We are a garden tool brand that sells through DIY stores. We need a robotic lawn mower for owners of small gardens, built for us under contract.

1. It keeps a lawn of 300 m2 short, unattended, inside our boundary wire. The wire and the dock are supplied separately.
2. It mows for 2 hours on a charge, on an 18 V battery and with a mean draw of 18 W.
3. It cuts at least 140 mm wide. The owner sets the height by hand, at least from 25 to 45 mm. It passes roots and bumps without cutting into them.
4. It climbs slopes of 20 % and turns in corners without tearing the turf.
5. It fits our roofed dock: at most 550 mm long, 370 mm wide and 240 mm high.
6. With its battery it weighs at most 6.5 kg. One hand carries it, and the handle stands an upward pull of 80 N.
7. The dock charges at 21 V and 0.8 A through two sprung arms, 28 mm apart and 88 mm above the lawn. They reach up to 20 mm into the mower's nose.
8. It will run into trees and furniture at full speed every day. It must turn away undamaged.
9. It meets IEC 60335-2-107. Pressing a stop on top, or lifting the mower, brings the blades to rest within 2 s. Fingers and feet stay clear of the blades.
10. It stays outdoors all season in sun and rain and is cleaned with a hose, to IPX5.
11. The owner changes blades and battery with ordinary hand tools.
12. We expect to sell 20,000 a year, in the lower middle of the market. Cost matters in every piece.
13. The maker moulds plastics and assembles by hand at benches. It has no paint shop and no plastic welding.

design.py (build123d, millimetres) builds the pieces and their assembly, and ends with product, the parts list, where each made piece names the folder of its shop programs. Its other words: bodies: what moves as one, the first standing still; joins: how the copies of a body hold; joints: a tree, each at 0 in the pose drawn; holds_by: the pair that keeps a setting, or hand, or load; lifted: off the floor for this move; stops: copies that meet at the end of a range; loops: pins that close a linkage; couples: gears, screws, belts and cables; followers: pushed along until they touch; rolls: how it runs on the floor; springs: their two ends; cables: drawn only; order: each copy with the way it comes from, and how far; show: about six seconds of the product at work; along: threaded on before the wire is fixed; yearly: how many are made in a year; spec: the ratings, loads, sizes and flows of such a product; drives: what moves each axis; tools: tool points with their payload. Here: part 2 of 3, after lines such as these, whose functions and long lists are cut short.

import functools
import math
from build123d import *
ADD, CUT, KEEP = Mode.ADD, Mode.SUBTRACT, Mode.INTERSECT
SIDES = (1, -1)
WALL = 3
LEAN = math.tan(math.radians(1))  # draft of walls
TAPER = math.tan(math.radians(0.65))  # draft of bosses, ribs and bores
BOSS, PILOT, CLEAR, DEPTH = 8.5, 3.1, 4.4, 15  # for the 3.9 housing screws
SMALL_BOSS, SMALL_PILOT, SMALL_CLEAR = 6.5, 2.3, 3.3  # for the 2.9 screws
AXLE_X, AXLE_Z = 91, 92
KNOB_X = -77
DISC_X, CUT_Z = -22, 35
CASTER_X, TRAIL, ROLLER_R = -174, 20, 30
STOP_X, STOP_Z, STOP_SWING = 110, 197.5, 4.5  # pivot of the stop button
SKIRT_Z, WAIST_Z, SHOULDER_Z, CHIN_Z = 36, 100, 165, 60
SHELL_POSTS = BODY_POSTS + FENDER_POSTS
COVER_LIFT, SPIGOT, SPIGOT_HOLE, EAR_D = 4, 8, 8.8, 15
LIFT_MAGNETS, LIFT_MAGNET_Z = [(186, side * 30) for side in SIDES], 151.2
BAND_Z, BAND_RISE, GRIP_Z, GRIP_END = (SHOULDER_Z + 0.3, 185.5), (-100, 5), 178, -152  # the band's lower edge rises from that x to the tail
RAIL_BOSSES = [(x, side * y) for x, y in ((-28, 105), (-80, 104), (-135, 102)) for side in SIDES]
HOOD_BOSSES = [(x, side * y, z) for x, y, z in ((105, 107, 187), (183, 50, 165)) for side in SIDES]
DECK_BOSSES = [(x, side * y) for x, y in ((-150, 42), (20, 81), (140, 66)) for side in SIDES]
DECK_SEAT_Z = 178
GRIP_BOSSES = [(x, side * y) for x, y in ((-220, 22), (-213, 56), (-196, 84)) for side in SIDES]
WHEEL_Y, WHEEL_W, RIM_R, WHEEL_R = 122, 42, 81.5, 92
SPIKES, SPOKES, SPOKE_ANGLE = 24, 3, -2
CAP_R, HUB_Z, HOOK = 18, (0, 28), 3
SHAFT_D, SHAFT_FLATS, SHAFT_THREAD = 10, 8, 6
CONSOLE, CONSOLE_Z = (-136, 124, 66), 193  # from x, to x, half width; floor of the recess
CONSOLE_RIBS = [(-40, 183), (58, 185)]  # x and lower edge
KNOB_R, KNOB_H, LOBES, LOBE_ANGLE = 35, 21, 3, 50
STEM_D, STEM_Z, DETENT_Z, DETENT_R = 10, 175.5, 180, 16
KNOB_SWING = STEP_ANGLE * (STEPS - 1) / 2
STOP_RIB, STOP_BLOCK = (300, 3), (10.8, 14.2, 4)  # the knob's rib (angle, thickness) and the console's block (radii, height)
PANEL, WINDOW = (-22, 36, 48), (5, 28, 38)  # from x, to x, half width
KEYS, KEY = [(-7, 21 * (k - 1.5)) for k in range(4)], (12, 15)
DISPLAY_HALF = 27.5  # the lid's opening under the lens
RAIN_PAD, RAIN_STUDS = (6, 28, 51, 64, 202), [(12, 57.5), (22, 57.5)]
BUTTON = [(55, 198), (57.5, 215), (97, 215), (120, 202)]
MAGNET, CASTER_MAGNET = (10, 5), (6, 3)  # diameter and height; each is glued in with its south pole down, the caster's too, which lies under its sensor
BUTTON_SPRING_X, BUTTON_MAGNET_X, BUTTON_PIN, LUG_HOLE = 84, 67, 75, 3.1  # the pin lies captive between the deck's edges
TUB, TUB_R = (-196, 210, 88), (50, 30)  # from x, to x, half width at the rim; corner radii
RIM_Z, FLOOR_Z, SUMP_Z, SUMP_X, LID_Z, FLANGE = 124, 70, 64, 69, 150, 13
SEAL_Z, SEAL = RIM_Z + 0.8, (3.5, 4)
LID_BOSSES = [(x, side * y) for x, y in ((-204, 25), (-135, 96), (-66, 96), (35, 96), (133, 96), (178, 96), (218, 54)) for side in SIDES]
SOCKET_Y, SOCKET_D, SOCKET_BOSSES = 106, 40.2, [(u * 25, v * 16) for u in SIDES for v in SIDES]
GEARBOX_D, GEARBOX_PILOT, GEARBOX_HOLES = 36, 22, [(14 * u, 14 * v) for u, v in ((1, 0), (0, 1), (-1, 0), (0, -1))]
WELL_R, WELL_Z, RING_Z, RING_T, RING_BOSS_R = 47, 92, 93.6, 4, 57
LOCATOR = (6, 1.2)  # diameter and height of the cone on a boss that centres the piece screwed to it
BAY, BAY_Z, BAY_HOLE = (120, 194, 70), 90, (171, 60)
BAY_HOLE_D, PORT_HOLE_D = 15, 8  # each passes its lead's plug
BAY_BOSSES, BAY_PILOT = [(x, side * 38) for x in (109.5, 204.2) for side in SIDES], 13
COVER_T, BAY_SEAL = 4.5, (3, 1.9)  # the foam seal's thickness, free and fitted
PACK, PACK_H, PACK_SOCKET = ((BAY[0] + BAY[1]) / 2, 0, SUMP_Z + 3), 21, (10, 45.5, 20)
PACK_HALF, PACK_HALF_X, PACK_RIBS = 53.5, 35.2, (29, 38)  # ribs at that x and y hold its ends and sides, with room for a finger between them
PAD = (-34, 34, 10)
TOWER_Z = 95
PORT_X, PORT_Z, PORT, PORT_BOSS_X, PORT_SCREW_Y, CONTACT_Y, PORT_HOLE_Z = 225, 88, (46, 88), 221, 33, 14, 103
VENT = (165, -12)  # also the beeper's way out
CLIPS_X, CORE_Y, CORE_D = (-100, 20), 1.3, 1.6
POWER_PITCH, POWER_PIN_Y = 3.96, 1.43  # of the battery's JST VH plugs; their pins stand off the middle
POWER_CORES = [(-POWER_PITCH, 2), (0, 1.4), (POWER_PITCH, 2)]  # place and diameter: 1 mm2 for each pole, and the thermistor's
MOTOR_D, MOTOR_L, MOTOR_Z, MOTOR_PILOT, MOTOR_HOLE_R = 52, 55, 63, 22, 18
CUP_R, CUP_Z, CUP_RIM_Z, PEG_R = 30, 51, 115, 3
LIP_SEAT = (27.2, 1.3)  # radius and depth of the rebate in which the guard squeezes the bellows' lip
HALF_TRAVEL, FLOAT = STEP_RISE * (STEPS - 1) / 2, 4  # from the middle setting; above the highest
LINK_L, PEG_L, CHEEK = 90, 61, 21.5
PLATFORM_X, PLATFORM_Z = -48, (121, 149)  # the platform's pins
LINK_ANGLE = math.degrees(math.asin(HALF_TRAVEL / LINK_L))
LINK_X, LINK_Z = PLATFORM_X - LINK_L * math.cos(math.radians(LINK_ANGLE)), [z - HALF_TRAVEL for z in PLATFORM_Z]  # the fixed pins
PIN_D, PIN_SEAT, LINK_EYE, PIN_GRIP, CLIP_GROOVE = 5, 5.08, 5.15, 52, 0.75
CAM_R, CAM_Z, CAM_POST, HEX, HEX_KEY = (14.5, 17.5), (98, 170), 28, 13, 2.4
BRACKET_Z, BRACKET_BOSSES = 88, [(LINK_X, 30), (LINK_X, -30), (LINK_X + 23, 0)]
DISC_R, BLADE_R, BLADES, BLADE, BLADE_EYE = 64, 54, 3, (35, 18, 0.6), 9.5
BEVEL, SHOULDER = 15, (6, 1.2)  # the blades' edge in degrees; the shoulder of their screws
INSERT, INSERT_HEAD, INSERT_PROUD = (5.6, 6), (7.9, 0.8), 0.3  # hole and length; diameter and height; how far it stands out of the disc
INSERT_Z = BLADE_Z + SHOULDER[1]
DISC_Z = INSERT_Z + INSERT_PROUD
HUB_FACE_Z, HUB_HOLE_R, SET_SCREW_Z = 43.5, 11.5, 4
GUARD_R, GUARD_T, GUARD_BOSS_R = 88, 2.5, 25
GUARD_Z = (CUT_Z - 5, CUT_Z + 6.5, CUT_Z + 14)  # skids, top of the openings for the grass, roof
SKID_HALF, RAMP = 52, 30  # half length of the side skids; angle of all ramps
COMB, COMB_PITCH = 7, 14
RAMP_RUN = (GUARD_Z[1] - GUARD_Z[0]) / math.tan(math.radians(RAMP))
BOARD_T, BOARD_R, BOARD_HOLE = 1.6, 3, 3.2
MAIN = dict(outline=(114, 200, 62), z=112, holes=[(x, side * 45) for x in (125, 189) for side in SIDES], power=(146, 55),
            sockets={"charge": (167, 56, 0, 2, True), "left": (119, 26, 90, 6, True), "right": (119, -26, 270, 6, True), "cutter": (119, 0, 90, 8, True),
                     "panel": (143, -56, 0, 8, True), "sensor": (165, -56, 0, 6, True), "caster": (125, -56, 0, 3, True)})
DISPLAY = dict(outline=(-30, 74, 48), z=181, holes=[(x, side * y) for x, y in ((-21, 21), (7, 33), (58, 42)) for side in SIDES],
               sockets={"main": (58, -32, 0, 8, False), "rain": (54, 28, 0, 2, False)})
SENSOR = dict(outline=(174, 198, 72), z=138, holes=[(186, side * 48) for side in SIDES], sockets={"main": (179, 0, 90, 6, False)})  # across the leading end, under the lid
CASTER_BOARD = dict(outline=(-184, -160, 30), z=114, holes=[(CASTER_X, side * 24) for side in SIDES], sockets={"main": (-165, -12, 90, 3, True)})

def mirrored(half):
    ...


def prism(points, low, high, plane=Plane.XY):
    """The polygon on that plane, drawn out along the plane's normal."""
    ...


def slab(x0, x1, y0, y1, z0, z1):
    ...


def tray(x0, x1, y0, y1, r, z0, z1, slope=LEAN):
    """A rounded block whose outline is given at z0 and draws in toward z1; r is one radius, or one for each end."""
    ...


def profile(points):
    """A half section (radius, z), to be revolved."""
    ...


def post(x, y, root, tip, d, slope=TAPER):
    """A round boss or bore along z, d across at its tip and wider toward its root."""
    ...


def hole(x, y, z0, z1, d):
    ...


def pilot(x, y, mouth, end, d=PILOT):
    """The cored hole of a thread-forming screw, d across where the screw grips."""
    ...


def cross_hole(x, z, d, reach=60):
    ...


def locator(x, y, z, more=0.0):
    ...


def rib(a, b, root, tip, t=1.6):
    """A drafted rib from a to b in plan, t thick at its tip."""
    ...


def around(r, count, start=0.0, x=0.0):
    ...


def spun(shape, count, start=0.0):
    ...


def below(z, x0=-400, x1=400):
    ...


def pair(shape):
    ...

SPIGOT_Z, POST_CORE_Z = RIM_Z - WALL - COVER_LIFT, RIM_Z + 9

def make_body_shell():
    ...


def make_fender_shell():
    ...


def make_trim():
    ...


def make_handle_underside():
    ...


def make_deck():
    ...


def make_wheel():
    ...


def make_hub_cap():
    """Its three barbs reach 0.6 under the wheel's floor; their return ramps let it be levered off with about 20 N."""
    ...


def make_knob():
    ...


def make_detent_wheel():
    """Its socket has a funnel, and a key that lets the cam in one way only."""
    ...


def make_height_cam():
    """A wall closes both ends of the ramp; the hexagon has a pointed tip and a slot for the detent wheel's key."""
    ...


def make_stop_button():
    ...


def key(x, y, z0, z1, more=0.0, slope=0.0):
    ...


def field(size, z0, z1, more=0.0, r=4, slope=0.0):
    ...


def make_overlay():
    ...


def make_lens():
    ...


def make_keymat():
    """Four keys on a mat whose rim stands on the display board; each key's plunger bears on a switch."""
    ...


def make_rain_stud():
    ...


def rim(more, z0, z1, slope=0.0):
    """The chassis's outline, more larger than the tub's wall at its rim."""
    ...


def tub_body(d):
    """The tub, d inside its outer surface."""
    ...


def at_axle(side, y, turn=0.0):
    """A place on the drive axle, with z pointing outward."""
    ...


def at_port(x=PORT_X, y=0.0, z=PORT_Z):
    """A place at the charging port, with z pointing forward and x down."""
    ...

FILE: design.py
def make_tub():
    floor, sump, reach = FLOOR_Z + 1, SUMP_Z + 1, SOCKET_Y - TUB[2] + 2
    with BuildPart() as socket:
        add(post(0, 0, -reach, 0, SOCKET_D + 8))
        add([post(x, y, -reach, 0, BOSS) for x, y in SOCKET_BOSSES])
        add([rib((x * 0.75, y * 0.75), (x, y), -reach, -2) for x, y in SOCKET_BOSSES])
    with BuildPart() as bores:
        add([post(0, 0, 1, -reach - 4, SOCKET_D - 0.5), hole(0, 0, -1.55, 1, SOCKET_D + 5)])
        add([pilot(x, y, 0, 3 - reach) for x, y in SOCKET_BOSSES])
    with BuildPart() as tub:
        add(tub_body(0))
        add(slab(-300, 300, -200, 200, SEAL_Z, 200), mode=CUT)
        loft([rim(more, z, 200).faces().sort_by(Axis.Z)[0] for more, z in ((-1, RIM_Z - 3.5), (FLANGE, RIM_Z - 3), (FLANGE, RIM_Z))], ruled=True)
        add([post(x, y, RIM_Z, RIM_Z - WALL, EAR_D) for x, y in SHELL_POSTS])
        add([post(x, y, RIM_Z - 1, RIM_Z - DEPTH - 2, BOSS) for x, y in LID_BOSSES])
        add([socket.part.moved(at_axle(side, SOCKET_Y)) for side in SIDES])
        add([post(0, 0, TUB[1] - 2 - PORT_BOSS_X, 0, SMALL_BOSS).moved(at_port(PORT_BOSS_X, side * PORT_SCREW_Y)) for side in SIDES])
        add(tub_body(WALL), mode=CUT)
        for (x, y), (x1, y1) in (((PACK_RIBS[0], PACK_HALF + 0.5), (PACK_RIBS[0], BAY[2] + 1)), ((PACK_HALF_X + 0.5, PACK_RIBS[1]), (BAY[1] - PACK[0] + 1, PACK_RIBS[1]))):
            add([rib((PACK[0] + u * x, v * y), (PACK[0] + u * x1, v * y1), BAY_Z + 1, PACK[2], 2) for u in SIDES for v in SIDES])
        add(hole(DISC_X, 0, WELL_Z, WELL_Z + 2, 2 * WELL_R + 10), mode=CUT)
        for x, y in around(RING_BOSS_R, 4, 45, DISC_X):
            add([post(x, y, floor, RING_Z, BOSS) + locator(x, y, RING_Z), rib((x, y), (DISC_X + (x - DISC_X) * 0.87, y * 0.87), floor, WELL_Z - 2)])
        add([post(x, y, floor, BRACKET_Z, BOSS) + locator(x, y, BRACKET_Z) for x, y in BRACKET_BOSSES])
        add([post(x, y, sump, SUMP_Z + BAY_PILOT + 2.5, BOSS) for x, y in BAY_BOSSES])
        add([post(x, y, BAY_Z + 1, MAIN["z"], SMALL_BOSS) for x, y in MAIN["holes"]])
        add([post(x, y, floor, CASTER_BOARD["z"] - 11, 9) for x, y in CASTER_BOARD["holes"]])
        add([post(x, y, CASTER_BOARD["z"] - 12, CASTER_BOARD["z"], SMALL_BOSS) for x, y in CASTER_BOARD["holes"]])
        add(post(CASTER_X, 0, floor, TOWER_Z, 15.5))
        add([rib((CASTER_X + x * 0.4, y * 0.4), (CASTER_X + x, y), floor, TOWER_Z - 10) for x, y in around(17, 4, 45)])
        for x in (-128, -102, 44):  # floor ribs
            add(rib((x, 2.5 - TUB[2]), (x, TUB[2] - 2.5), floor, FLOOR_Z + 12))
        cradle = rib((AXLE_X - 16, 40), (AXLE_X + 16, 40), sump, AXLE_Z - 10, 2) - cross_hole(AXLE_X, AXLE_Z, GEARBOX_D + 0.6)
        add(pair(cradle))
        for x in CLIPS_X:  # slotted ribs that hold the caster board's cable
            add(rib((x + 12, 2.5 - TUB[2]), (x + 12, 16 - TUB[2]), floor, RIM_Z - 3) - tray(x, x + 24, 7.3 - TUB[2], 10.7 - TUB[2], 0, RIM_Z - 10, RIM_Z, -LEAN))
        add([bores.part.moved(at_axle(side, SOCKET_Y)) for side in SIDES], mode=CUT)
        add([pilot(0, 0, 0, -11, SMALL_PILOT).moved(at_port(PORT_BOSS_X, side * PORT_SCREW_Y)) for side in SIDES], mode=CUT)  # ends short of the sealed wall
        add([hole(0, 0, -6, 2, PORT_HOLE_D).moved(at_port(TUB[1], 0, PORT_HOLE_Z)), hole(*BAY_HOLE, BAY_Z - 1, BAY_Z + 4, BAY_HOLE_D)], mode=CUT)
        add([pilot(x, y, RIM_Z, RIM_Z - DEPTH) for x, y in LID_BOSSES], mode=CUT)
        add([hole(x, y, RIM_Z - 5, RIM_Z, SPIGOT_HOLE) for x, y in SHELL_POSTS], mode=CUT)
        add([hole(x, y, RIM_Z - 6, RIM_Z - WALL, EAR_D - 1.6) for x, y in SHELL_POSTS], mode=CUT)
        add([pilot(x, y, RING_Z + LOCATOR[1], FLOOR_Z + WALL) for x, y in around(RING_BOSS_R, 4, 45, DISC_X)], mode=CUT)
        add([pilot(x, y, BRACKET_Z + LOCATOR[1], FLOOR_Z + WALL) for x, y in BRACKET_BOSSES], mode=CUT)
        add([pilot(x, y, SUMP_Z, SUMP_Z + BAY_PILOT) for x, y in BAY_BOSSES], mode=CUT)
        add([pilot(x, y, MAIN["z"], BAY_Z + WALL, SMALL_PILOT) for x, y in MAIN["holes"]], mode=CUT)
        add([pilot(x, y, CASTER_BOARD["z"], CASTER_BOARD["z"] - 11, SMALL_PILOT) for x, y in CASTER_BOARD["holes"]], mode=CUT)
        add([post(x, y, FLOOR_Z - 1, CASTER_BOARD["z"] - 13.5, 4.5) for x, y in CASTER_BOARD["holes"]], mode=CUT)
        add([hole(CASTER_X, 0, FLOOR_Z, FLOOR_Z + 8, 10), hole(CASTER_X, 0, TOWER_Z - 8, TOWER_Z, 10), post(CASTER_X, 0, FLOOR_Z, TOWER_Z, 8.8)], mode=CUT)
    return tub.part


@functools.cache
def lid_body(d):
    """The lid's dome and console, d inside their surface."""
    with BuildPart() as body:
        add(rim(-3.8 - d + 8 * LEAN, RIM_Z - 2, LID_Z - d, LEAN))
        fillet(body.edges().group_by(Axis.Z)[-1], 8 - d)
        add(field(CONSOLE, CONSOLE_Z - d, LID_Z - 6, -d, (60, 10), -LEAN))
        x0, x1, y0, y1, top = RAIN_PAD
        add(tray(x0 + d, x1 - d, y0 + d, y1 - d - 0.5, max(2 - d, 0.5), CONSOLE_Z - 5, top - d))
    return body.part


def make_lid():
    roof, groove, boss = CONSOLE_Z - 1, SEAL_Z + 0.8 * SEAL[1], DETENT_Z + 0.4
    with BuildPart() as lid:
        add(lid_body(0))
        add([rim(FLANGE, RIM_Z, RIM_Z + WALL), *(hole(x, y, RIM_Z, RIM_Z + WALL, EAR_D) for x, y in SHELL_POSTS)])
        add(rim(3.8, RIM_Z + 1, groove + 2.5, LEAN))
        add(below(RIM_Z), mode=CUT)
        add(lid_body(2.8), mode=CUT)
        add(rim(1.4, RIM_Z - 1, groove, LEAN) - rim(-3.9, RIM_Z - 1, groove, -LEAN), mode=CUT)
        add(field(PANEL, CONSOLE_Z - WALL, roof, -1))
        add([post(KNOB_X, 0, roof, boss, 16.5), post(KNOB_X + DETENT_R, 0, roof, boss, 9)])
        add(knob_stop(roof))
        add([rib((x, 1.7 - CONSOLE[2]), (x, CONSOLE[2] - 1.7), roof, z) for x, z in CONSOLE_RIBS])
        add([post(x, y, roof, DISPLAY["z"] + BOARD_T, SMALL_BOSS) for x, y in DISPLAY["holes"]])
        add([post(x, y, LID_Z - 1, SENSOR["z"] + BOARD_T, SMALL_BOSS) for x, y in SENSOR["holes"]])
        add(pair(tray(STOP_X - 4, STOP_X + 4, 29.5, 33.5, 0, roof, STOP_Z + 3.6)))
        add(post(BUTTON_SPRING_X, 0, roof, CONSOLE_Z + 3, 6.6) - post(BUTTON_SPRING_X, 0, CONSOLE_Z + 4, CONSOLE_Z, 3.4))
        add([post(KNOB_X, 0, CONSOLE_Z, boss - 1, STEM_D + 0.1), hole(KNOB_X, 0, CONSOLE_Z - 2.3, CONSOLE_Z, STEM_D + 3.3)], mode=CUT)
        add(post(KNOB_X + DETENT_R, 0, boss, CONSOLE_Z - 2, 5.2), mode=CUT)
        add([field((*WINDOW[:2], DISPLAY_HALF), CONSOLE_Z - 5, CONSOLE_Z, 0.3), field(WINDOW, CONSOLE_Z - 1, CONSOLE_Z, 2.7)], mode=CUT)
        add([key(x, y, CONSOLE_Z - 4, CONSOLE_Z, 0.1) for x, y in KEYS], mode=CUT)
        add([pilot(x, y, DISPLAY["z"] + BOARD_T, CONSOLE_Z - 2, SMALL_PILOT) for x, y in DISPLAY["holes"]], mode=CUT)
        add([pilot(x, y, SENSOR["z"] + BOARD_T, LID_Z - 1.7, SMALL_PILOT) for x, y in SENSOR["holes"]], mode=CUT)
        add([hole(x, y, CONSOLE_Z, RAIN_PAD[4], 3.15) for x, y in RAIN_STUDS], mode=CUT)
        add(cross_hole(STOP_X, STOP_Z, LUG_HOLE, 36), mode=CUT)
        add([hole(x, y, RIM_Z, RIM_Z + WALL, CLEAR) for x, y in LID_BOSSES], mode=CUT)
        add([hole(x, y, RIM_Z, RIM_Z + WALL, SPIGOT_HOLE) for x, y in SHELL_POSTS], mode=CUT)
        add(hole(*VENT, LID_Z - 4, LID_Z, 6), mode=CUT)
    return lid.part


def knob_stop(root):
    """A curved block on the console, which the knob's thick rib meets at the lowest and at the highest setting."""
    (r0, r1, height), half = STOP_BLOCK, 180 - KNOB_SWING
    apex = (STOP_RIB[1] / 2 + 0.07) / math.sin(math.radians(half))
    block = turned((r0 - 0.1, root), (r1 + 0.1, root), (r1, CONSOLE_Z + height), (r0, CONSOLE_Z + height))
    block &= prism([(apex, 0), *(around(30, 1, side * half, apex)[0] for side in SIDES)], root, CONSOLE_Z + height)
    return block.moved(Location((KNOB_X, 0, 0), LOBE_ANGLE + STOP_RIB[0] + 180))


def make_rim_seal():
    """Soft silicone, 30 Shore A, which the lid's flange can keep squeezed between its screws."""
    with BuildPart() as seal:
        add(rim(SEAL[0] - 3.85, 0, SEAL[1]))
        add(rim(-3.85, 0, SEAL[1]), mode=CUT)
    return seal.part


def make_battery_seal():
    with BuildPart() as seal:
        add(field(BAY, 0, BAY_SEAL[0], 6, 5))
        add(field(BAY, 0, BAY_SEAL[0], 2, 5), mode=CUT)
    return seal.part


def make_battery_pad():
    """Foam that presses the pack onto the cover's ribs."""
    with BuildPart() as pad:
        add(field(PAD, 0, BAY_SEAL[0]))
    return pad.part


def make_battery_cover():
    """Its face against the tub is z = 0."""
    x0, x1, half = BAY
    with BuildPart() as cover:
        add(field((x0 - 15.5, x1 + 15.5, half + 9.5), 0, -COVER_T, r=20, slope=LEAN))
        add(field(BAY, -BAY_SEAL[1], 0, 6.6, 5), mode=CUT)
        add([rib((x, 2 - PACK_HALF), (x, PACK_HALF - 2), -BAY_SEAL[1] - 0.5, PACK[2] - SUMP_Z, 2) for x in (x0 + 9, x1 - 9)])
        add([hole(x, y, -COVER_T, 0, CLEAR) for x, y in BAY_BOSSES], mode=CUT)
    return cover.part


FLANGE_SEAT = (18.94, 4, 14.5)  # diameter, floor and mouth
GASKET_T, MOTOR_FLOOR = 1.5, 4.2  # the gaskets are squeezed by a fifth; the carrier's floor with its gasket
GEARBOX_GASKET = (GEARBOX_PILOT + 0.2, 34.2, 3.3, GEARBOX_HOLES)  # bore, outside, size and places of the holes
CUTTER_GASKET = (MOTOR_PILOT + 0.2, 46, 4.5, around(MOTOR_HOLE_R, 4, 45))


def gasket(bore, outside, d, holes):
    with BuildPart() as sheet:
        with BuildSketch():
            Circle(outside / 2)
            Circle(bore / 2, mode=CUT)
            with Locations(*holes):
                Circle(d / 2, mode=CUT)
        extrude(amount=GASKET_T)
    return sheet.part


def make_gearbox_gasket():
    return gasket(*GEARBOX_GASKET)


def make_cutter_gasket():
    return gasket(*CUTTER_GASKET)


def make_motor_flange():
    """On the gearbox's face at z = 0; it takes a 6800 bearing and a 10 x 19 x 5 shaft seal."""
    with BuildPart() as flange:
        add(tray(-31, 31, -25, 25, 9, 0, 4))
        add(post(0, 0, 0, -6, SOCKET_D - 0.4))
        add(post(0, 0, *FLANGE_SEAT[1:], 21.8, LEAN))
        add(spun(rib((10.4, 0), (21, 0), 3, 9), 4, 45))
        add([post(0, 0, -7, 0, GEARBOX_D + 0.4), hole(0, 0, 0, 2.1, GEARBOX_PILOT + 0.1), hole(0, 0, 0, 5, 16.6), hole(0, 0, *FLANGE_SEAT[1:], FLANGE_SEAT[0])], mode=CUT)
        add(post(0, 0, 14.6, 14.1, 19, 0.8), mode=CUT)
        add([hole(0, 0, -1, 0.8 * GASKET_T, GEARBOX_GASKET[1] + 0.6), *(hole(x, y, 0, 4, GEARBOX_GASKET[2]) for x, y in GEARBOX_HOLES)], mode=CUT)
        add([hole(x, y, 0, 4, CLEAR) for x, y in SOCKET_BOSSES], mode=CUT)
    return flange.part


def port_body(d):
    return tray(d - PORT[0] / 2, PORT[0] / 2 - d, d - PORT[1] / 2, PORT[1] / 2 - d, 7 - d, TUB[1] + 1 - PORT_X - d, -d)


def make_charging_port():
    """Its face lies further behind the nose than a bump pushes that in, so that the shell takes the bump, and not the contacts."""
    seat = PORT_BOSS_X - PORT_X
    with BuildPart() as room:
        add(port_body(2.5))
        fillet(room.edges().group_by(Axis.Z)[-1], 1.2)
    with BuildPart() as port:
        add(port_body(0))
        add(room.part, mode=CUT)
        for side in SIDES:
            add([post(0, side * PORT_SCREW_Y, -1, seat, 13), post(CONTACT_SCREW, side * CONTACT_Y, -1, -11, SMALL_BOSS)])
            add([post(0, side * PORT_SCREW_Y, 1, seat + WALL, 8.4), hole(0, side * PORT_SCREW_Y, seat, 0, SMALL_CLEAR)], mode=CUT)
            add([pilot(CONTACT_SCREW, side * CONTACT_Y, 0, -11, SMALL_PILOT), slab(CONTACT_TAB_X - 1.3, CONTACT_TAB_X + 1.3, side * CONTACT_Y - 3.4, side * CONTACT_Y + 3.4, -3, 0)], mode=CUT)
    return port.part


CONTACT, CONTACT_T, CONTACT_TAB, CONTACT_BEND = (32, 18), 0.8, (6.3, 11), 0.8
CONTACT_X, CONTACT_FOLD = -11.5, -29.7  # middle of the plate and start of the bend, from the screw
CONTACT_SCREW = 15.5  # below the port's middle, clear of the dock's arms
CONTACT_TAB_X = CONTACT_SCREW + CONTACT_FOLD - CONTACT_BEND


def make_charging_contact():
    """A plate with a 6.3 mm push-on tab that is bent back through the port."""
    t, r, x, root = CONTACT_T, CONTACT_BEND, CONTACT_FOLD, CONTACT_X - CONTACT[0] / 2 + 1
    with BuildPart() as contact:
        with BuildSketch():
            with Locations((CONTACT_X, 0)):
                RectangleRounded(*CONTACT, 2)
            Circle(SMALL_CLEAR / 2, mode=CUT)
        extrude(amount=t)
        with BuildSketch(Plane.XZ) as tab:
            Polygon((root, 0), (root, t), (x - r - t, t), (x - r - t, -CONTACT_TAB[1]), (x - r, -CONTACT_TAB[1]), (x - r, 0), align=None)
            fillet(tab.vertices().sort_by_distance((x - r, 0, 0))[0], r)
            fillet(tab.vertices().sort_by_distance((x - r - t, t, 0))[0], r + t)
        extrude(amount=CONTACT_TAB[0] / 2, both=True)
    return contact.part


# ---- Cutter platform, about the disc's axis at the middle setting
def cheeks(outline, root, top, lower_pin):
    """Two upright plates of that side outline, which carry the links' pins; their tops are bevelled to lead the forks on."""
    plate = prism(outline, -CHEEK - 1, 0, Plane.XZ) & tray(-200, 100, CHEEK - 3.6, CHEEK + TAPER * (lower_pin - 5 - root), 0, root, top, TAPER)
    return pair(plate - prism([(CHEEK - 1.3, top + 0.1), (CHEEK + 0.5, top + 0.1), (CHEEK + 0.5, top - 2.6)], -200, 100, Plane.YZ))


def make_motor_carrier():
    pin, top = PLATFORM_X - DISC_X, PLATFORM_Z[1] + 6
    with BuildPart() as carrier:
        revolve(profile([(0, CUP_Z), (CUP_R - 0.8, CUP_Z), (CUP_R, CUP_RIM_Z), (CUP_R - 0.4, top), (0, top)]), Axis.Z)
        add(prism([(40, CUP_RIM_Z + 4), (20, CUP_RIM_Z + 4), (-10, top + 1), (40, top + 1)], -40, 40, Plane.XZ), mode=CUT)
        add(cheeks([(-14, CUP_RIM_Z), (pin - 5.5, CUP_RIM_Z), (pin - 5, top - 3), (pin - 2, top), (-14, top)], CUP_RIM_Z, top, PLATFORM_Z[0]))
        add(tray(-40, 0, 3.4 - CHEEK, CHEEK - 3.4, 0, CUP_RIM_Z + 0.5, top + 1, -TAPER), mode=CUT)
        add([post(0, 0, top + 1, MOTOR_Z, MOTOR_D + 0.6), post(0, 0, CUP_Z - 1, MOTOR_Z - MOTOR_FLOOR, MOTOR_D + 0.6)], mode=CUT)
        add([post(x, y, MOTOR_Z - 1, CUP_Z, SMALL_BOSS) for x, y in around(GUARD_BOSS_R, 4)])
        add([pilot(x, y, CUP_Z, MOTOR_Z - 2, SMALL_PILOT) for x, y in around(GUARD_BOSS_R, 4)], mode=CUT)
        add(ring(2 * LIP_SEAT[0], 2 * CUP_R, CUP_Z, CUP_Z + LIP_SEAT[1]), mode=CUT)
        bore, outside, d, holes = CUTTER_GASKET
        add([hole(0, 0, MOTOR_Z - 0.8 * GASKET_T, MOTOR_Z + 1, outside + 0.8), hole(0, 0, MOTOR_Z - MOTOR_FLOOR, MOTOR_Z, bore), *(hole(x, y, MOTOR_Z - MOTOR_FLOOR, MOTOR_Z, d) for x, y in holes)], mode=CUT)
        add([cross_hole(pin, z, PIN_SEAT) for z in PLATFORM_Z], mode=CUT)
    return carrier.part


def make_link():
    """A fork whose four eyes straddle the cheeks, from the fixed pin along +x; the lower link's peg lies on the cam."""
    y0, y1 = CHEEK + 0.3, PIN_GRIP / 2 - 0.2
    with BuildPart() as link:
        with BuildSketch(Plane.XZ):
            with Locations((LINK_L / 2, 0)):
                SlotCenterToCenter(LINK_L, 10)
        extrude(amount=y1, both=True)
        add([tray(-20, LINK_L + 20, side * y0, side * y1, 0, 0, z) for side in SIDES for z in (6, -6)], mode=KEEP)
        add(slab(14, 30, -y0 - 1, y0 + 1, -1.5, 1.5))
        add([rib((x, -y0 - 1), (x, y0 + 1), 0, z, 2) for x in (14, 30) for z in (4.5, -4.5)])
        add(Solid.make_cylinder(PEG_R, y0 + 1 - CAM_R[0] + 2, Plane((PEG_L, -y0 - 1, 0), z_dir=(0, 1, 0))))
        add([cross_hole(x, 0, LINK_EYE) for x in (0, LINK_L)], mode=CUT)
    return link.part


def make_link_bracket():
    foot, top = BRACKET_Z + WALL, LINK_Z[1] + 6
    with BuildPart() as bracket:
        with BuildSketch(Plane.XY.offset(BRACKET_Z)) as plan:
            Polygon(*mirrored([(LINK_X - 12, 26), (LINK_X - 6, 36), (LINK_X + 7, 36), (LINK_X + 29, 7)])[::-1], align=None)
            fillet(plan.vertices(), 4)
        extrude(amount=WALL)
        add(cheeks([(LINK_X - 11, foot), (LINK_X + 8, foot), (LINK_X + 6, top - 3), (LINK_X + 3, top), (LINK_X - 3, top), (LINK_X - 6, top - 3)], foot, top, LINK_Z[0]))
        add(rib((LINK_X + 4.8, 2 - CHEEK), (LINK_X + 4.8, CHEEK - 2), foot, top - 12, 1.6))
        add([hole(x, y, BRACKET_Z, foot, CLEAR) + locator(x, y, BRACKET_Z, 0.15) for x, y in BRACKET_BOSSES], mode=CUT)
        add([cross_hole(LINK_X, z, PIN_SEAT) for z in LINK_Z], mode=CUT)
    return bracket.part


def make_pin():
    """Clevis pin of the links and of the caster's roller; its point leads it through the eyes, and the groove takes a DIN 6799 4 clip."""
    r, end = PIN_D / 2, -PIN_GRIP - 3
    with BuildPart() as pin:
        revolve(profile([(0, 1.6), (3.6, 1.6), (4, 1.2), (4, 0), (r, 0), (r, end + 0.5), (r - 0.5, end), (0, end)]), Axis.Z)
        revolve(profile([(2, -PIN_GRIP), (3, -PIN_GRIP), (3, -PIN_GRIP - CLIP_GROOVE), (2, -PIN_GRIP - CLIP_GROOVE)]), Axis.Z, mode=CUT)
    return pin.part


FOLDS, BELLOWS_T = (32, 44.3, 7), 1  # inner and outer apex, number of flanks; wall
CUFF = (CUP_R - 0.85, CUP_R + 0.75, CUP_Z - 0.15, CUP_Z + 7)  # radii and ends


def bellows_line():
    """Middle line of the bellows' wall, from its cuff up to its flange."""
    (inner, outer, flanks), cuff, low = FOLDS, (CUFF[0] + CUFF[1]) / 2, CUFF[3] + 1.2
    rise = (WELL_Z + 1 - low) / flanks
    with BuildLine(Plane.XZ) as line:
        FilletPolyline((cuff, CUFF[2] + 1), (cuff, low), *((outer if k % 2 else inner, low + rise * k) for k in range(1, flanks)), (outer - 1.2, WELL_Z + 0.55), radius=1)
    return line.wires()[0]


def make_bellows():
    """Soft enough for the platform's weight to draw it out to the lowest setting; the ring squeezes the bead on its flange, the guard its lip."""
    seat, bead, inner = RING_Z - 0.05, WELL_R + WALL / 2, FOLDS[1] - 2.8
    with BuildPart() as bellows:
        revolve(Face(bellows_line().offset_2d(BELLOWS_T / 2)), Axis.Z)
        add([ring(2 * CUFF[0], 2 * CUFF[1], *CUFF[2:]), ring(2 * LIP_SEAT[0] + 0.5, 2 * CUFF[1], CUFF[2], CUP_Z + LIP_SEAT[1] + 0.15)])
        revolve(profile([(inner, WELL_Z), (WELL_R + 4.5, WELL_Z), (WELL_R + 4.5, seat), (bead + 1, seat), (bead + 0.6, WELL_Z + 2), (bead - 0.6, WELL_Z + 2), (bead - 1, seat), (inner, seat)]), Axis.Z)
    return bellows.part


def make_clamp_ring():
    """Squeezes the bellows' flange onto the well, and carries the cam's pivot."""
    top, cam, tip = RING_Z + RING_T, KNOB_X - DISC_X, CAM_Z[0] + CAM_POST
    with BuildPart() as ring:
        with BuildSketch(Plane.XY.offset(RING_Z)):
            Circle(WELL_R + 7)
            with Locations(*around(RING_BOSS_R, 4, 45)):
                Circle(6.5)
            with Locations((cam, 0)):
                Circle(10)
            Circle(38.5, mode=CUT)
            with Locations(*around(RING_BOSS_R, 4, 45)):
                Circle(CLEAR / 2, mode=CUT)
        extrude(amount=RING_T)
        add([hole(cam, 0, top, CAM_Z[0], 13), post(cam, 0, CAM_Z[0], tip - 0.6, 8.1), post(cam, 0, tip - 0.6, tip, 6.9, 1)])
        add(post(cam, 0, RING_Z - 1, tip - 2, 3.8), mode=CUT)
        add([locator(x, y, RING_Z, 0.15) for x, y in around(RING_BOSS_R, 4, 45)], mode=CUT)
    return ring.part


def guard_section(d):
    """The guard's upper surface (radius, z), d under it."""
    skid, _, roof = GUARD_Z
    return [(0, CUP_Z - d), (33 - d / 4, CUP_Z - d), (37 - d / 4, roof - d), (GUARD_R - 5 - d / 2.5, roof - d), (GUARD_R - 0.4 - d, roof - 4.5 - d / 2.5), (GUARD_R - d, skid)]


def guard_openings(more=0.0):
    """Where the grass comes in and the clippings leave; the skids between them end in ramps."""
    skid, top, x = GUARD_Z[0] + more, GUARD_Z[1] + more, SKID_HALF
    return [prism([(side * u, z) for u, z in ((x, 0), (x, skid), (x + RAMP_RUN, top), (200, top), (200, 0))], -200, 200, Plane.XZ) for side in SIDES]


def make_blade_guard():
    """Side skids reach 6 below the blades and 3 below their screws; a comb of ramps in front lifts the platform over a root. Its gaps aren't worked out yet to stop a child's finger, and the rear opening has no comb yet."""
    (skid, top, roof), half = GUARD_Z, COMB_PITCH * (COMB - 1) / 2
    with BuildPart() as guard:
        revolve(profile([*guard_section(0), *guard_section(GUARD_T)[::-1]]), Axis.Z)
        add(guard_openings(), mode=CUT)
        with BuildSketch(Plane.XY.offset(top)):
            with Locations((RAMP_RUN + 2, 0)):
                Circle(GUARD_R)
            Circle(GUARD_R - 1.5, mode=CUT)
            Rectangle(300, 2 * half + 6, mode=KEEP)
        extrude(amount=GUARD_T)
        for y in (COMB_PITCH * k - half for k in range(COMB)):
            x = math.sqrt((GUARD_R - 2.4) ** 2 - (abs(y) - 1.2) ** 2)
            tooth = prism([(x, top + 1), (x + 1, skid), (x + 3, skid), (x + 3 + RAMP_RUN, top), (x + 3 + RAMP_RUN, top + 1)], -y - 3, 3 - y, Plane.XZ)
            add(tooth & rib((50, y), (130, y), top + 1, skid, 2))
        add(post(0, 0, CUP_Z - 1, HUB_FACE_Z + 2.5, 38))  # labyrinth collar round the hub
        add(pair(rib((-8, 60), (8, 60), roof - 1, FLOOR_Z - HALF_TRAVEL - FLOAT, 2)))  # they meet the tub at the top of the float
        add(post(0, 0, CUP_Z + 1, HUB_FACE_Z, 34), mode=CUT)
        add([hole(x, y, CUP_Z - 3, CUP_Z, SMALL_CLEAR) for x, y in around(GUARD_BOSS_R, 4)], mode=CUT)
    return guard.part


HUB_PROFILE = [(6, -3), (6, 0), (16, 0), (16, 8), (9, 8), (9, 15)]  # pilot, flange and boss
HUB_BORE, HUB_CHAMFER, HUB_SCREW_HOLE, HUB_UNREAMED = 8, 0.4, 4.5, (7.8, 0.5)  # the bore's last half millimetre stays as drilled


def make_disc_hub():
    """A screw through the floor of its bore draws it up against the shaft's end; the set screw on the flat only drives it."""
    (d, step), end, top = HUB_UNREAMED, HUB_PROFILE[0][1], HUB_PROFILE[-1][1]
    with BuildPart() as hub:
        revolve(profile([(HUB_SCREW_HOLE / 2, end), *HUB_PROFILE, (HUB_BORE / 2, top), (HUB_BORE / 2, step), (d / 2, step), (d / 2, 0), (HUB_SCREW_HOLE / 2, 0)]), Axis.Z)
        ends = [e for e in hub.edges().filter_by(GeomType.CIRCLE) if round(e.center().Z) in (end, top) or e.radius > HUB_PROFILE[2][0] - 0.1]
        chamfer(ends, HUB_CHAMFER)
        add([hole(x, y, -1, HUB_PROFILE[3][1], 4) for x, y in around(HUB_HOLE_R, 3, 60)], mode=CUT)
        add(Solid.make_cylinder(2, 17, Plane((0, 0, SET_SCREW_Z), z_dir=(1, 0, 0))), mode=CUT)
    return hub.part


def make_disc():
    low, high, top = DISC_Z, HUB_FACE_Z - WALL, INSERT_Z + INSERT[1]
    under = [(6.1, high), (19, high), (30, low), (DISC_R, low)]
    with BuildPart() as disc:
        revolve(profile([*under, *[(r, z + WALL) for r, z in under][::-1]]), Axis.Z)
        add([post(x, y, low + 1, top, 2 * INSERT[0]) for x, y in around(BLADE_R, BLADES)])
        add([rib((x * 0.56, y * 0.56), (x * 0.92, y * 0.92), low + 1, top - 0.7) for x, y in around(BLADE_R, BLADES)])
        add([hole(x, y, low, top, INSERT[0]) for x, y in around(BLADE_R, BLADES)], mode=CUT)
        add([hole(x, y, high, high + WALL, 4.5) for x, y in around(HUB_HOLE_R, 3, 60)], mode=CUT)
    return disc.part


BLADE_HOLE, BLADE_SOCKET, RELIEF = SHOULDER[0] + 0.3, (3, 2), (3.3, 1.2)
BLADE_SCREW = [(0, SHOULDER[1] + 3), (3.8, SHOULDER[1] + 3), (4.6, SHOULDER[1] + 2.2), (4.6, SHOULDER[1]), (SHOULDER[0] / 2, SHOULDER[1]), (SHOULDER[0] / 2, 0),
               (RELIEF[0] / 2, 0), (RELIEF[0] / 2, -RELIEF[1]), (2, -RELIEF[1]), (2, -5.6), (1.6, -6), (0, -6)]


def make_blade():
    length, width, t = BLADE
    with BuildPart() as blade:
        with BuildSketch():
            with Locations((length / 2 - BLADE_EYE, 0)):
                RectangleRounded(length, width, 1)
            Circle(BLADE_HOLE / 2, mode=CUT)
        extrude(amount=t)
        add(pair(prism([(width / 2, 0), (width / 2, 1), (width / 2 - 1 / math.tan(math.radians(BEVEL)), 1)], -20, 40, Plane.YZ)), mode=CUT)
    return blade.part


def make_blade_screw():
    """Shoulder screw M4; z = 0 is the shoulder's face, which bears on the insert."""
    (flats, depth), top = BLADE_SOCKET, BLADE_SCREW[0][1]
    with BuildPart() as screw:
        revolve(profile(BLADE_SCREW), Axis.Z)
        add(prism(around(flats / 2 / math.cos(math.pi / 6), 6), top - depth, top), mode=CUT)
    return screw.part


# ---- Caster, about its swivel axis
FORK_Z, STEM_END, CASTER_DROP = (60, FLOOR_Z - 1), TOWER_Z + 10.5, 6
STEM_PROFILE = [(0, FORK_Z[0] - 2), (5.1, FORK_Z[0] - 2), (5.5, FORK_Z[0] - 1.6), (5.5, FORK_Z[0]), (3.95, FORK_Z[0]), (3.95, STEM_END - 0.5), (3.5, STEM_END), (0, STEM_END)]
FORK_SIDE = [(-TRAIL - 9, ROLLER_R - 8), (-TRAIL + 3, ROLLER_R - 8), (13, FORK_Z[1] - 15), (12, FORK_Z[1] - 3), (-16, FORK_Z[1] - 3), (-TRAIL - 8.5, ROLLER_R + 8)]
STEM_GROOVE = [TOWER_Z + 1 + CASTER_DROP + z for z in (0, 0.95)]


def fork_body(d):
    top = FORK_Z[1] - 3 - d
    return tray(-60, 40, d - PIN_GRIP / 2 - 0.15, PIN_GRIP / 2 + 0.15 - d, 0, ROLLER_R - 12, top, TAPER)


def make_caster_fork():
    top = FORK_Z[1] - 3
    with BuildPart() as fork:
        with BuildSketch(Plane.XZ) as side:
            Polygon(*FORK_SIDE, align=None)
            fillet(side.vertices().group_by(Axis.Y)[0], 7)
        extrude(amount=30, both=True)
        add(fork_body(0), mode=KEEP)
        add(fork_body(3.8), mode=CUT)
        add([post(0, 0, top - 1, FORK_Z[1], 14.5), post(0, 0, top - 1, FORK_Z[0], 14.5)])
        add(pair(rib((0, 6), (0, 19), top - 1, FORK_Z[1] - 1, 2.4)))
        add([hole(0, 0, *FORK_Z, 7.82), cross_hole(-TRAIL, ROLLER_R, PIN_D + 0.2)], mode=CUT)
    return fork.part


def make_caster_roller():
    half = CHEEK - 0.7
    outer = [(ROLLER_R, 0), (ROLLER_R - 0.2, 8), (ROLLER_R - 0.7, 15), (ROLLER_R - 1.7, half)]
    inner = [(ROLLER_R - 3.4, half), (ROLLER_R - 3.7, 1.5), (5.6, 1.5), (5.3, CHEEK), (PIN_D / 2 + 0.15, CHEEK), (PIN_D / 2 + 0.15, 0)]
    with BuildPart() as roller:
        revolve(profile([*outer, *inner[:-1], *((r, -z) for r, z in [*outer[1:], *inner[:-1]][::-1])]), Axis.Z)
        for side in SIDES:
            add(spun(tray(ROLLER_R - 1.1, ROLLER_R + 2, -0.8, 0.8, 0, side * 2, side * half, -LEAN), 16), mode=CUT)  # tread
    return roller.part


def make_caster_stem():
    """Knurled under its head for the fork; the groove takes a DIN 6799 7 clip."""
    with BuildPart() as stem:
        revolve(profile(STEM_PROFILE), Axis.Z)
        add(ring(7, 10, *STEM_GROOVE), mode=CUT)
    return stem.part

def make_tower_cap():
    """Closes the caster's tower, with a thin roof between magnet and lift sensor."""
    foot, roof = TOWER_Z - 7, STEM_END + 4.5
    with BuildPart() as cap:
        revolve(profile([(7.65, foot), (9.8, foot), (9.3, roof + 1.6), (0, roof + 1.6), (0, roof), (7.3, roof), (7.55, TOWER_Z + 0.3), (7.6, TOWER_Z)]), Axis.Z)
    return cap.part


# ---- Boards
def board(sizes):
    with BuildPart() as plate:
        x0, x1, half = sizes["outline"]
        with BuildSketch():
            with Locations(((x0 + x1) / 2, 0)):
                RectangleRounded(x1 - x0, 2 * half, BOARD_R)
            with Locations(*sizes["holes"]):
                Circle(BOARD_HOLE / 2, mode=CUT)
        extrude(amount=BOARD_T)
    return plate.part


def make_main_board():
    x, y = MAIN["power"]
    return board(MAIN) - [hole(x + dx, y + POWER_PIN_Y, 0, BOARD_T, 1.7) for dx, _ in POWER_CORES]


def make_display_board():
    return board(DISPLAY)


def make_sensor_board():
    return board(SENSOR)


def make_caster_board():
    return board(CASTER_BOARD)


# ---- Springs: outside diameter, wire, fitted length
BALL_D = 5
BALL_Z = DETENT_Z - 2.5 + BALL_D / 2 * math.sqrt(2)  # in a 90 degree notch
DETENT_SPRING = (4.6, 0.5, CONSOLE_Z - 2 - BALL_Z - 1.8)
BUTTON_SPRING = (9, 0.8, BUTTON[1][1] - 3 - CONSOLE_Z)


def coil(outer, wire, length):
    with BuildPart() as spring:
        with BuildSketch():
            Circle(outer / 2)
            Circle(outer / 2 - wire, mode=CUT)
        extrude(amount=length)
    return spring.part


def make_detent_spring():
    return coil(*DETENT_SPRING)


def make_button_spring():
    return coil(*BUTTON_SPRING)


# ---- Bought parts
def turned(*points):
    with BuildPart() as part:
        revolve(profile(points), Axis.Z)
    return part.part


def ring(bore, outside, z0, z1):
    return turned((bore / 2, z0), (outside / 2, z0), (outside / 2, z1), (bore / 2, z1))


def pan_screw(d, length, head, height, point):
    with BuildPart() as screw:
        revolve(profile([(0, height), (head / 3, height), (head / 2, 0.55 * height), (head / 2, 0), (d / 2, 0), (d / 2, point - length), (d / 2 - point / 2, -length), (0, -length)]), Axis.Z)
        add(spun(slab(-0.26 * head, 0.26 * head, -0.05 * head, 0.05 * head, 0.4 * height, height), 2) + [slab(-0.05 * head, 0.05 * head, -0.26 * head, 0.26 * head, 0.4 * height, height)], mode=CUT)
    return screw.part


def make_housing_screw():
    return pan_screw(3.9, 16, 7.4, 3.24, 3.1)


def make_cover_screw():
    """A housing screw with a washer head."""
    return pan_screw(3.9, 13, 7.4, 3.24, 3.1) + ring(3, 12, 0, 1)


def make_small_screw():
    return pan_screw(2.9, 9.5, 5.5, 2.41, 2.3)


def make_motor_screw():
    return pan_screw(4, 10, 8, 3.1, 0.5)


def make_gearbox_screw():
    return turned((0, 3), (2.75, 3), (2.75, 0), (1.5, 0), (1.5, -10), (0, -10)) - prism(around(1.44, 6), 1.5, 3)


def make_set_screw():
    return turned((0, 0), (2, 0), (2, -9.5), (1.5, -10), (0, -10)) - prism(around(1.15, 6), -2, 0)


def make_wheel_nut():
    return prism(around(5.77, 6), 0, 5.2) + turned((0, 5.2), (4.7, 5.2), (4, 7), (0, 7)) - hole(0, 0, 0, 10, SHAFT_THREAD)


def make_wheel_washer():
    return ring(6.4, 18, 0, 1.6)


def e_clip(groove, outside, t):
    return ring(groove, outside, 0, t) - prism([(0, -0.4 * groove), (outside, -0.55 * groove), (outside, 0.55 * groove), (0, 0.4 * groove)], 0, 1)


def make_pin_clip():
    return e_clip(4, 9, 0.7)


def make_stem_clip():
    return e_clip(7, 14, 0.9)


def make_insert():
    """Melted in from above up to its head, so the blade screw draws it tighter."""
    return ring(4, INSERT[0], 0, INSERT[1]) + ring(4, INSERT_HEAD[0], INSERT[1], INSERT[1] + INSERT_HEAD[1])


def make_magnet():
    return hole(0, 0, 0, MAGNET[1], MAGNET[0])


def make_caster_magnet():
    return hole(0, 0, 0, CASTER_MAGNET[1], CASTER_MAGNET[0])


def make_detent_ball():
    return Solid.make_sphere(BALL_D / 2)


def make_button_pin():
    return turned((0, 0), (1.2, 0), (1.5, 0.3), (1.5, BUTTON_PIN - 0.3), (1.2, BUTTON_PIN), (0, BUTTON_PIN))


def make_socket_ring():
    return Solid.make_torus(21, 1)


def make_knob_ring():
    return Solid.make_torus(6, 1)


def make_bearing_inner():
    return ring(10, 12.9, 0, 5)


def make_bearing_outer():
    return ring(13, 19, 0, 5)


def make_shaft_seal():
    return turned((4.9, 0.6), (4.9, 1.6), (6.5, 4), (7.5, 4), (7.5, 0), (9.65, 0), (9.65, 5), (6, 5))


def make_caster_bush():
    return turned((4.03, -7), (5.04, -7), (5.04, 0), (7, 0), (7, 1), (4.03, 1))


def grommet(d, bores):
    """For a hole of d; bores are (x, y, diameter)."""
    r = 0.54 * d  # squeezed by its hole
    with BuildPart() as rubber:
        revolve(profile([(0, -2), (d / 2 - 0.2, -2), (r + 0.3, 0), (r, 0), (r, WALL), (r + 1.2, WALL), (r + 1.2, WALL + 1.5), (0, WALL + 1.5)]), Axis.Z)
        add([hole(x, y, -2, WALL + 1.5, bore) for x, y, bore in bores], mode=CUT)
    return rubber.part


def make_vent():
    return turned((0, 0), (7, 0), (7, 0.4), (0, 0.4))


def make_gearmotor_case():
    """Planetary gearbox, motor and encoder; the face with its 22 pilot and four M3 on a 28 circle is z = 0."""
    r = GEARBOX_D / 2
    with BuildPart() as case:
        revolve(profile([(5.05, 2), (GEARBOX_PILOT / 2, 2), (GEARBOX_PILOT / 2, 0), (r, 0), (r, -38), (r - 1.5, -38), (r - 1.5, -40), (r - 0.1, -40), (r - 0.1, -88), (r - 2, -90),
                         (14, -90), (14, -98), (0, -98), (0, -12), (5.05, -12)]), Axis.Z)
        add([hole(x, y, -8, 0, 3) for x, y in GEARBOX_HOLES], mode=CUT)
    return case.part


def make_gearmotor_shaft():
    """Its end, its step and the shoulder of its flats are chamfered for the seal's lip and the wheel.
    The nut, at 4 Nm, draws the washer onto the step's face, which nips the wheel's hub by 0.1 and no further."""
    (shoulder, seat), r, flat, end = (WHEEL_Y - SOCKET_Y + z for z in HUB_Z), SHAFT_D / 2 - 0.01, SHAFT_FLATS / 2, SHAFT_THREAD / 2
    with BuildPart() as shaft:
        revolve(profile([(0, -11.9), (r, -11.9), (r, seat - 2.6), (flat, seat - 0.1), (end, seat - 0.1), (end, seat + 11.2), (end - 0.8, seat + 12), (0, seat + 12)]), Axis.Z)
        add(pair(prism([(flat, seat), (flat, shoulder), (r - 0.25, shoulder), (r + 0.25, shoulder - 1), (r + 0.25, seat)], -6, 6, Plane.YZ)), mode=CUT)
    return shaft.part


def make_cutter_stator():
    """The face with its 22 pilot and four M4 on a 36 circle is z = 0."""
    r = MOTOR_D / 2
    with BuildPart() as case:
        revolve(profile([(4.05, -2), (MOTOR_PILOT / 2, -2), (MOTOR_PILOT / 2, 0), (r, 0), (r, 9), (r - 0.4, 9), (r - 0.4, MOTOR_L - 12), (r, MOTOR_L - 12), (r, MOTOR_L - 4), (r - 2, MOTOR_L - 2),
                         (12, MOTOR_L - 2), (11, MOTOR_L), (0, MOTOR_L), (0, MOTOR_L - 4), (4.05, MOTOR_L - 4), (4.05, 42), (13.4, 42), (13.4, 11), (4.05, 11)]), Axis.Z)
        add([hole(x, y, 0, 9, 4) for x, y in around(MOTOR_HOLE_R, 4, 45)], mode=CUT)
    return case.part


SHAFT_END, SHAFT_TAP = HUB_FACE_Z - MOTOR_Z, 10


def make_cutter_rotor():
    """Its 8 shaft has a flat, and an M4 hole in its end."""
    with BuildPart() as rotor:
        revolve(profile([(2, SHAFT_END), (3.4, SHAFT_END), (3.995, SHAFT_END + 0.8), (3.995, MOTOR_L - 4.1), (0, MOTOR_L - 4.1), (0, SHAFT_END + SHAFT_TAP), (2, SHAFT_END + SHAFT_TAP)]), Axis.Z)
        add(hole(0, 0, 11.1, 41.9, 26))
        add(slab(3.5, 5, -4, 4, SHAFT_END, SHAFT_END + 12), mode=CUT)
    return rotor.part


def make_battery():
    """Five 18650 cells between two holders, with the protection board and its header at one side."""
    with BuildPart() as pack:
        add([Solid.make_cylinder(9.2, 65, Plane((-32.5, 18.5 * k - 6, PACK_H / 2), z_dir=(1, 0, 0))) for k in range(-2, 3)])
        add([slab(side * 22, side * PACK_HALF_X, -PACK_HALF, PACK_HALF, 0, PACK_H) for side in SIDES])
        add([slab(-22, 22, 40.1, 41.7, 1, PACK_H), slab(-22, 22, 40.1, PACK_HALF, PACK_SOCKET[2], PACK_H), PACK_HEADER * make_power_socket()])
    return pack.part


POWER_HALF, POWER_MATED = 5.9, 16.5  # JST VH, 3 ways
PACK_HEADER = Location(PACK_SOCKET, (0, 180, 0))


def make_power_socket():
    """Header with three square pins and a locking wall, standing on z = 0."""
    with BuildPart() as header:
        add([slab(-POWER_HALF, POWER_HALF, -3.4, 3.4, 0, 3.2), slab(-4.7, 4.7, 3.4, 5.1, 0, 9.4)])
        add([slab(x - 0.57, x + 0.57, POWER_PIN_Y - 0.57, POWER_PIN_Y + 0.57, 3.2, 10.9) for x, _ in POWER_CORES])
    return header.part


def make_power_plug():
    with BuildPart() as housing:
        add(slab(-POWER_HALF, POWER_HALF, -3.4, 3.4, 3.2, POWER_MATED))
        add([slab(x - 0.56, x + 0.56, POWER_PIN_Y - 0.56, POWER_PIN_Y + 0.56, 3.2, 11.5) for x, _ in POWER_CORES], mode=CUT)
    return housing.part


def socket(ways):
    """Header of a 2.5 mm keyed plug, standing on z = 0."""
    half = (2.5 * ways + 2.4) / 2
    return slab(-half, half, -2.9, 2.9, 0, 7) - slab(0.8 - half, half - 0.8, -2.1, 2.1, 2, 7) - slab(-0.6, 0.6, 2, 3, 2.5, 7)


def plug(ways):
    half = (2.5 * ways + 0.8) / 2
    return slab(-half, half, -2.12, 2.12, 2, 9.8) + slab(-0.5, 0.5, 2, 2.8, 3, 9.8)


# ---- Places
def down(x, y, z):
    return Location((x, y, z))


def up(x, y, z):
    return Location((x, y, z), (180, 0, 0))


def across(x, y, z):
    """With z along +y."""
    return Location((x, y, z), (-90, 0, 0))


HOME, CUTTER = Location(), Location((DISC_X, 0, 0))
HOUSING_SCREWS = {
    "ring": [down(x, y, RING_Z + RING_T) for x, y in around(RING_BOSS_R, 4, 45, DISC_X)],
    "bracket": [down(x, y, BRACKET_Z + WALL) for x, y in BRACKET_BOSSES],
    "left flange": [at_axle(1, SOCKET_Y + 4) * down(x, y, 0) for x, y in SOCKET_BOSSES],
    "right flange": [at_axle(-1, SOCKET_Y + 4) * down(x, y, 0) for x, y in SOCKET_BOSSES],
    "lid": [down(x, y, RIM_Z + WALL) for x, y in LID_BOSSES],
    "deck": [up(x, y, DECK_SEAT_Z - WALL) for x, y in DECK_BOSSES],
    "rails": [up(x, y, SHOULDER_Z - WALL) for x, y in RAIL_BOSSES],
    "hood": [up(x, y, z - WALL) for x, y, z in HOOD_BOSSES],
    "battery": [up(x, y, SUMP_Z - COVER_T) for x, y in BAY_BOSSES],
    "knob": [up(KNOB_X, 0, STEM_Z - WALL)],
}
SMALL_SCREWS = {
    "main": [down(x, y, MAIN["z"] + BOARD_T) for x, y in MAIN["holes"]],
    "caster": [down(x, y, CASTER_BOARD["z"] + BOARD_T) for x, y in CASTER_BOARD["holes"]],
    "sensor": [up(x, y, SENSOR["z"]) for x, y in SENSOR["holes"]],
    "display": [up(x, y, DISPLAY["z"]) for x, y in DISPLAY["holes"]],
    "contacts": [at_port(PORT_X + CONTACT_T, side * CONTACT_Y, PORT_Z - CONTACT_SCREW) for side in SIDES],
    "port": [at_port(PORT_BOSS_X + WALL, side * PORT_SCREW_Y) for side in SIDES],
    "handle": [up(x, y, GRIP_Z - WALL) for x, y in GRIP_BOSSES],
    "guard": [up(x, y, CUP_Z - GUARD_T) for x, y in around(GUARD_BOSS_R, 4, 0, DISC_X)],
}
MOTOR_SCREWS = {
    "motor": [up(x, y, MOTOR_Z - MOTOR_FLOOR) for x, y in around(MOTOR_HOLE_R, 4, 45, DISC_X)],
    "disc": [up(x, y, HUB_FACE_Z - WALL) for x, y in around(HUB_HOLE_R, 3, 60, DISC_X)],
    "hub": [up(DISC_X, 0, HUB_FACE_Z + HUB_PROFILE[0][1])],
}
PINS = [(LINK_X, z) for z in LINK_Z] + [(PLATFORM_X, z) for z in PLATFORM_Z] + [(CASTER_X - TRAIL, ROLLER_R)]
BLADE_PLACES = [CUTTER * Location((0, 0, 0), 360 * k / BLADES) * down(BLADE_R, 0, INSERT_Z) for k in range(BLADES)]
SOCKETS = [(board_name, lead, ways, (down(x, y, sizes["z"] + BOARD_T) if on_top else up(x, y, sizes["z"])) * Location((0, 0, 0), angle))
           for board_name, sizes in (("Main board", MAIN), ("Display board", DISPLAY), ("Sensor board", SENSOR), ("Caster board", CASTER_BOARD))
           for lead, (x, y, angle, ways, on_top) in sizes["sockets"].items()]
POWER_PLACE = down(*MAIN["power"], MAIN["z"] + BOARD_T)


def sockets_of(ways):
    return [place for _, _, n, place in SOCKETS if n == ways]


def every(screws):
    return [place for places in screws.values() for place in places]


if __name__ == "__main__":
    wheel, cap, flange, link, pin, blade, blade_screw = make_wheel(), make_hub_cap(), make_motor_flange(), make_link(), make_pin(), make_blade(), make_blade_screw()
    housing_screw, small_screw, motor_screw, gearbox_screw = make_housing_screw(), make_small_screw(), make_motor_screw(), make_gearbox_screw()
    assembly = Compound(children=[
        HOME * make_tub(),  # Tub-1
        HOME * make_lid(),  # Lid-1
        down(0, 0, SEAL_Z - 0.4) * make_rim_seal(),  # Rim seal-1
        HOME * make_body_shell(),  # Body shell-1
        HOME * make_fender_shell(),  # Fender shell-1
        HOME * make_trim(),  # Trim-1
        HOME * make_handle_underside(),  # Handle underside-1
        HOME * make_deck(),  # Deck-1
        *[up(x, y, SPIGOT_Z) * make_cover_screw() for x, y in SHELL_POSTS],  # Cover screw
        *[down(x, y, LIFT_MAGNET_Z) * make_magnet() for x, y in LIFT_MAGNETS],  # Lift magnet
        *[at_axle(side, WHEEL_Y, SPOKE_ANGLE) * wheel for side in SIDES],  # Wheel
        *[at_axle(side, WHEEL_Y, SPOKE_ANGLE) * cap for side in SIDES],  # Hub cap
        *[at_axle(side, WHEEL_Y + HUB_Z[1]) * make_wheel_washer() for side in SIDES],  # Wheel washer
        *[at_axle(side, WHEEL_Y + HUB_Z[1] + 1.6) * make_wheel_nut() for side in SIDES],  # Wheel nut
        *[at_axle(side, SOCKET_Y) * make_gearmotor_case() for side in SIDES],  # Gearmotor case
        *[at_axle(side, SOCKET_Y, SPOKE_ANGLE) * make_gearmotor_shaft() for side in SIDES],  # Gearmotor shaft
        *[at_axle(side, SOCKET_Y) * make_gearbox_gasket() for side in SIDES],  # Gearbox gasket
        *[at_axle(side, SOCKET_Y) * flange for side in SIDES],  # Motor flange
        *[at_axle(side, SOCKET_Y + 4) * down(x, y, 0) * gearbox_screw for side in SIDES for x, y in GEARBOX_HOLES],  # Gearbox screw
        *[at_axle(side, SOCKET_Y + 4) * make_bearing_inner() for side in SIDES],  # Bearing inner ring
        *[at_axle(side, SOCKET_Y + 4) * make_bearing_outer() for side in SIDES],  # Bearing outer ring
        *[at_axle(side, SOCKET_Y + 9) * make_shaft_seal() for side in SIDES],  # Shaft seal
        *[at_axle(side, SOCKET_Y - 0.78) * make_socket_ring() for side in SIDES],  # Socket O-ring
        Location((KNOB_X, 0, CONSOLE_Z), LOBE_ANGLE) * make_knob(),  # Knob-1
        down(KNOB_X, 0, CONSOLE_Z - 1.2) * make_knob_ring(),  # Knob O-ring-1
        down(KNOB_X, 0, DETENT_Z) * make_detent_wheel(),  # Detent wheel-1
        down(KNOB_X + DETENT_R, 0, BALL_Z) * make_detent_ball(),  # Detent ball-1
        down(KNOB_X + DETENT_R, 0, BALL_Z + 1.8) * make_detent_spring(),  # Detent spring-1
        Location((KNOB_X, 0, 0), -90) * make_height_cam(),  # Height cam-1
        HOME * make_stop_button(),  # Stop button-1
        across(STOP_X, -BUTTON_PIN / 2, STOP_Z) * make_button_pin(),  # Button pin-1
        down(BUTTON_SPRING_X, 0, CONSOLE_Z) * make_button_spring(),  # Button spring-1
        down(BUTTON_MAGNET_X, 0, BUTTON[0][1]) * make_magnet(),  # Button magnet-1
        down(CASTER_X, 0, STEM_END) * make_caster_magnet(),  # Caster magnet-1
        down(0, 0, CONSOLE_Z) * make_overlay(),  # Overlay-1
        down(0, 0, CONSOLE_Z) * make_lens(),  # Lens-1
        down(0, 0, CONSOLE_Z) * make_keymat(),  # Keymat-1
        *[down(x, y, RAIN_PAD[4]) * make_rain_stud() for x, y in RAIN_STUDS],  # Rain stud
        down(*VENT, LID_Z) * make_vent(),  # Vent-1
        CUTTER * make_motor_carrier(),  # Motor carrier-1
        down(DISC_X, 0, MOTOR_Z - GASKET_T) * make_cutter_gasket(),  # Cutter gasket-1
        down(DISC_X, 0, MOTOR_Z) * make_cutter_stator(),  # Cutter stator-1
        down(DISC_X, 0, MOTOR_Z) * make_cutter_rotor(),  # Cutter rotor-1
        CUTTER * make_bellows(),  # Bellows-1
        CUTTER * make_clamp_ring(),  # Clamp ring-1
        HOME * make_link_bracket(),  # Link bracket-1
        *[Location((LINK_X, 0, z), (0, -LINK_ANGLE, 0)) * link for z in LINK_Z],  # Link
        *[across(x, PIN_GRIP / 2, z) * pin for x, z in PINS],  # Pin
        *[across(x, -PIN_GRIP / 2 - 0.73, z) * Location((0, 0, 0), 90) * make_pin_clip() for x, z in PINS],  # Pin clip
        CUTTER * make_blade_guard(),  # Blade guard-1
        down(DISC_X, 0, HUB_FACE_Z) * make_disc_hub(),  # Disc hub-1
        Location((DISC_X + 13.5, 0, HUB_FACE_Z + SET_SCREW_Z), (0, 90, 0)) * make_set_screw(),  # Set screw-1
        CUTTER * make_disc(),  # Disc-1
        *[place * make_insert() for place in BLADE_PLACES],  # Insert
        *[place * down(0, 0, -SHOULDER[1]) * blade for place in BLADE_PLACES],  # Blade
        *[place * up(0, 0, 0) * blade_screw for place in BLADE_PLACES],  # Blade screw
        down(CASTER_X, 0, 0) * make_caster_fork(),  # Caster fork-1
        down(CASTER_X, 0, 0) * make_caster_stem(),  # Caster stem-1
        across(CASTER_X - TRAIL, 0, ROLLER_R) * make_caster_roller(),  # Caster roller-1
        *[place * make_caster_bush() for place in (up(CASTER_X, 0, FLOOR_Z), down(CASTER_X, 0, TOWER_Z))],  # Caster bush
        down(CASTER_X, 0, STEM_GROOVE[0] + 0.02) * make_stem_clip(),  # Stem clip-1
        down(CASTER_X, 0, 0) * make_tower_cap(),  # Tower cap-1
        down(*PACK) * make_battery(),  # Battery-1
        down(*PACK) * down(0, 0, PACK_H) * make_battery_pad(),  # Battery pad-1
        down(*PACK) * PACK_HEADER * make_power_plug(),  # Battery plug-1
        down(0, 0, SUMP_Z) * make_battery_cover(),  # Battery cover-1
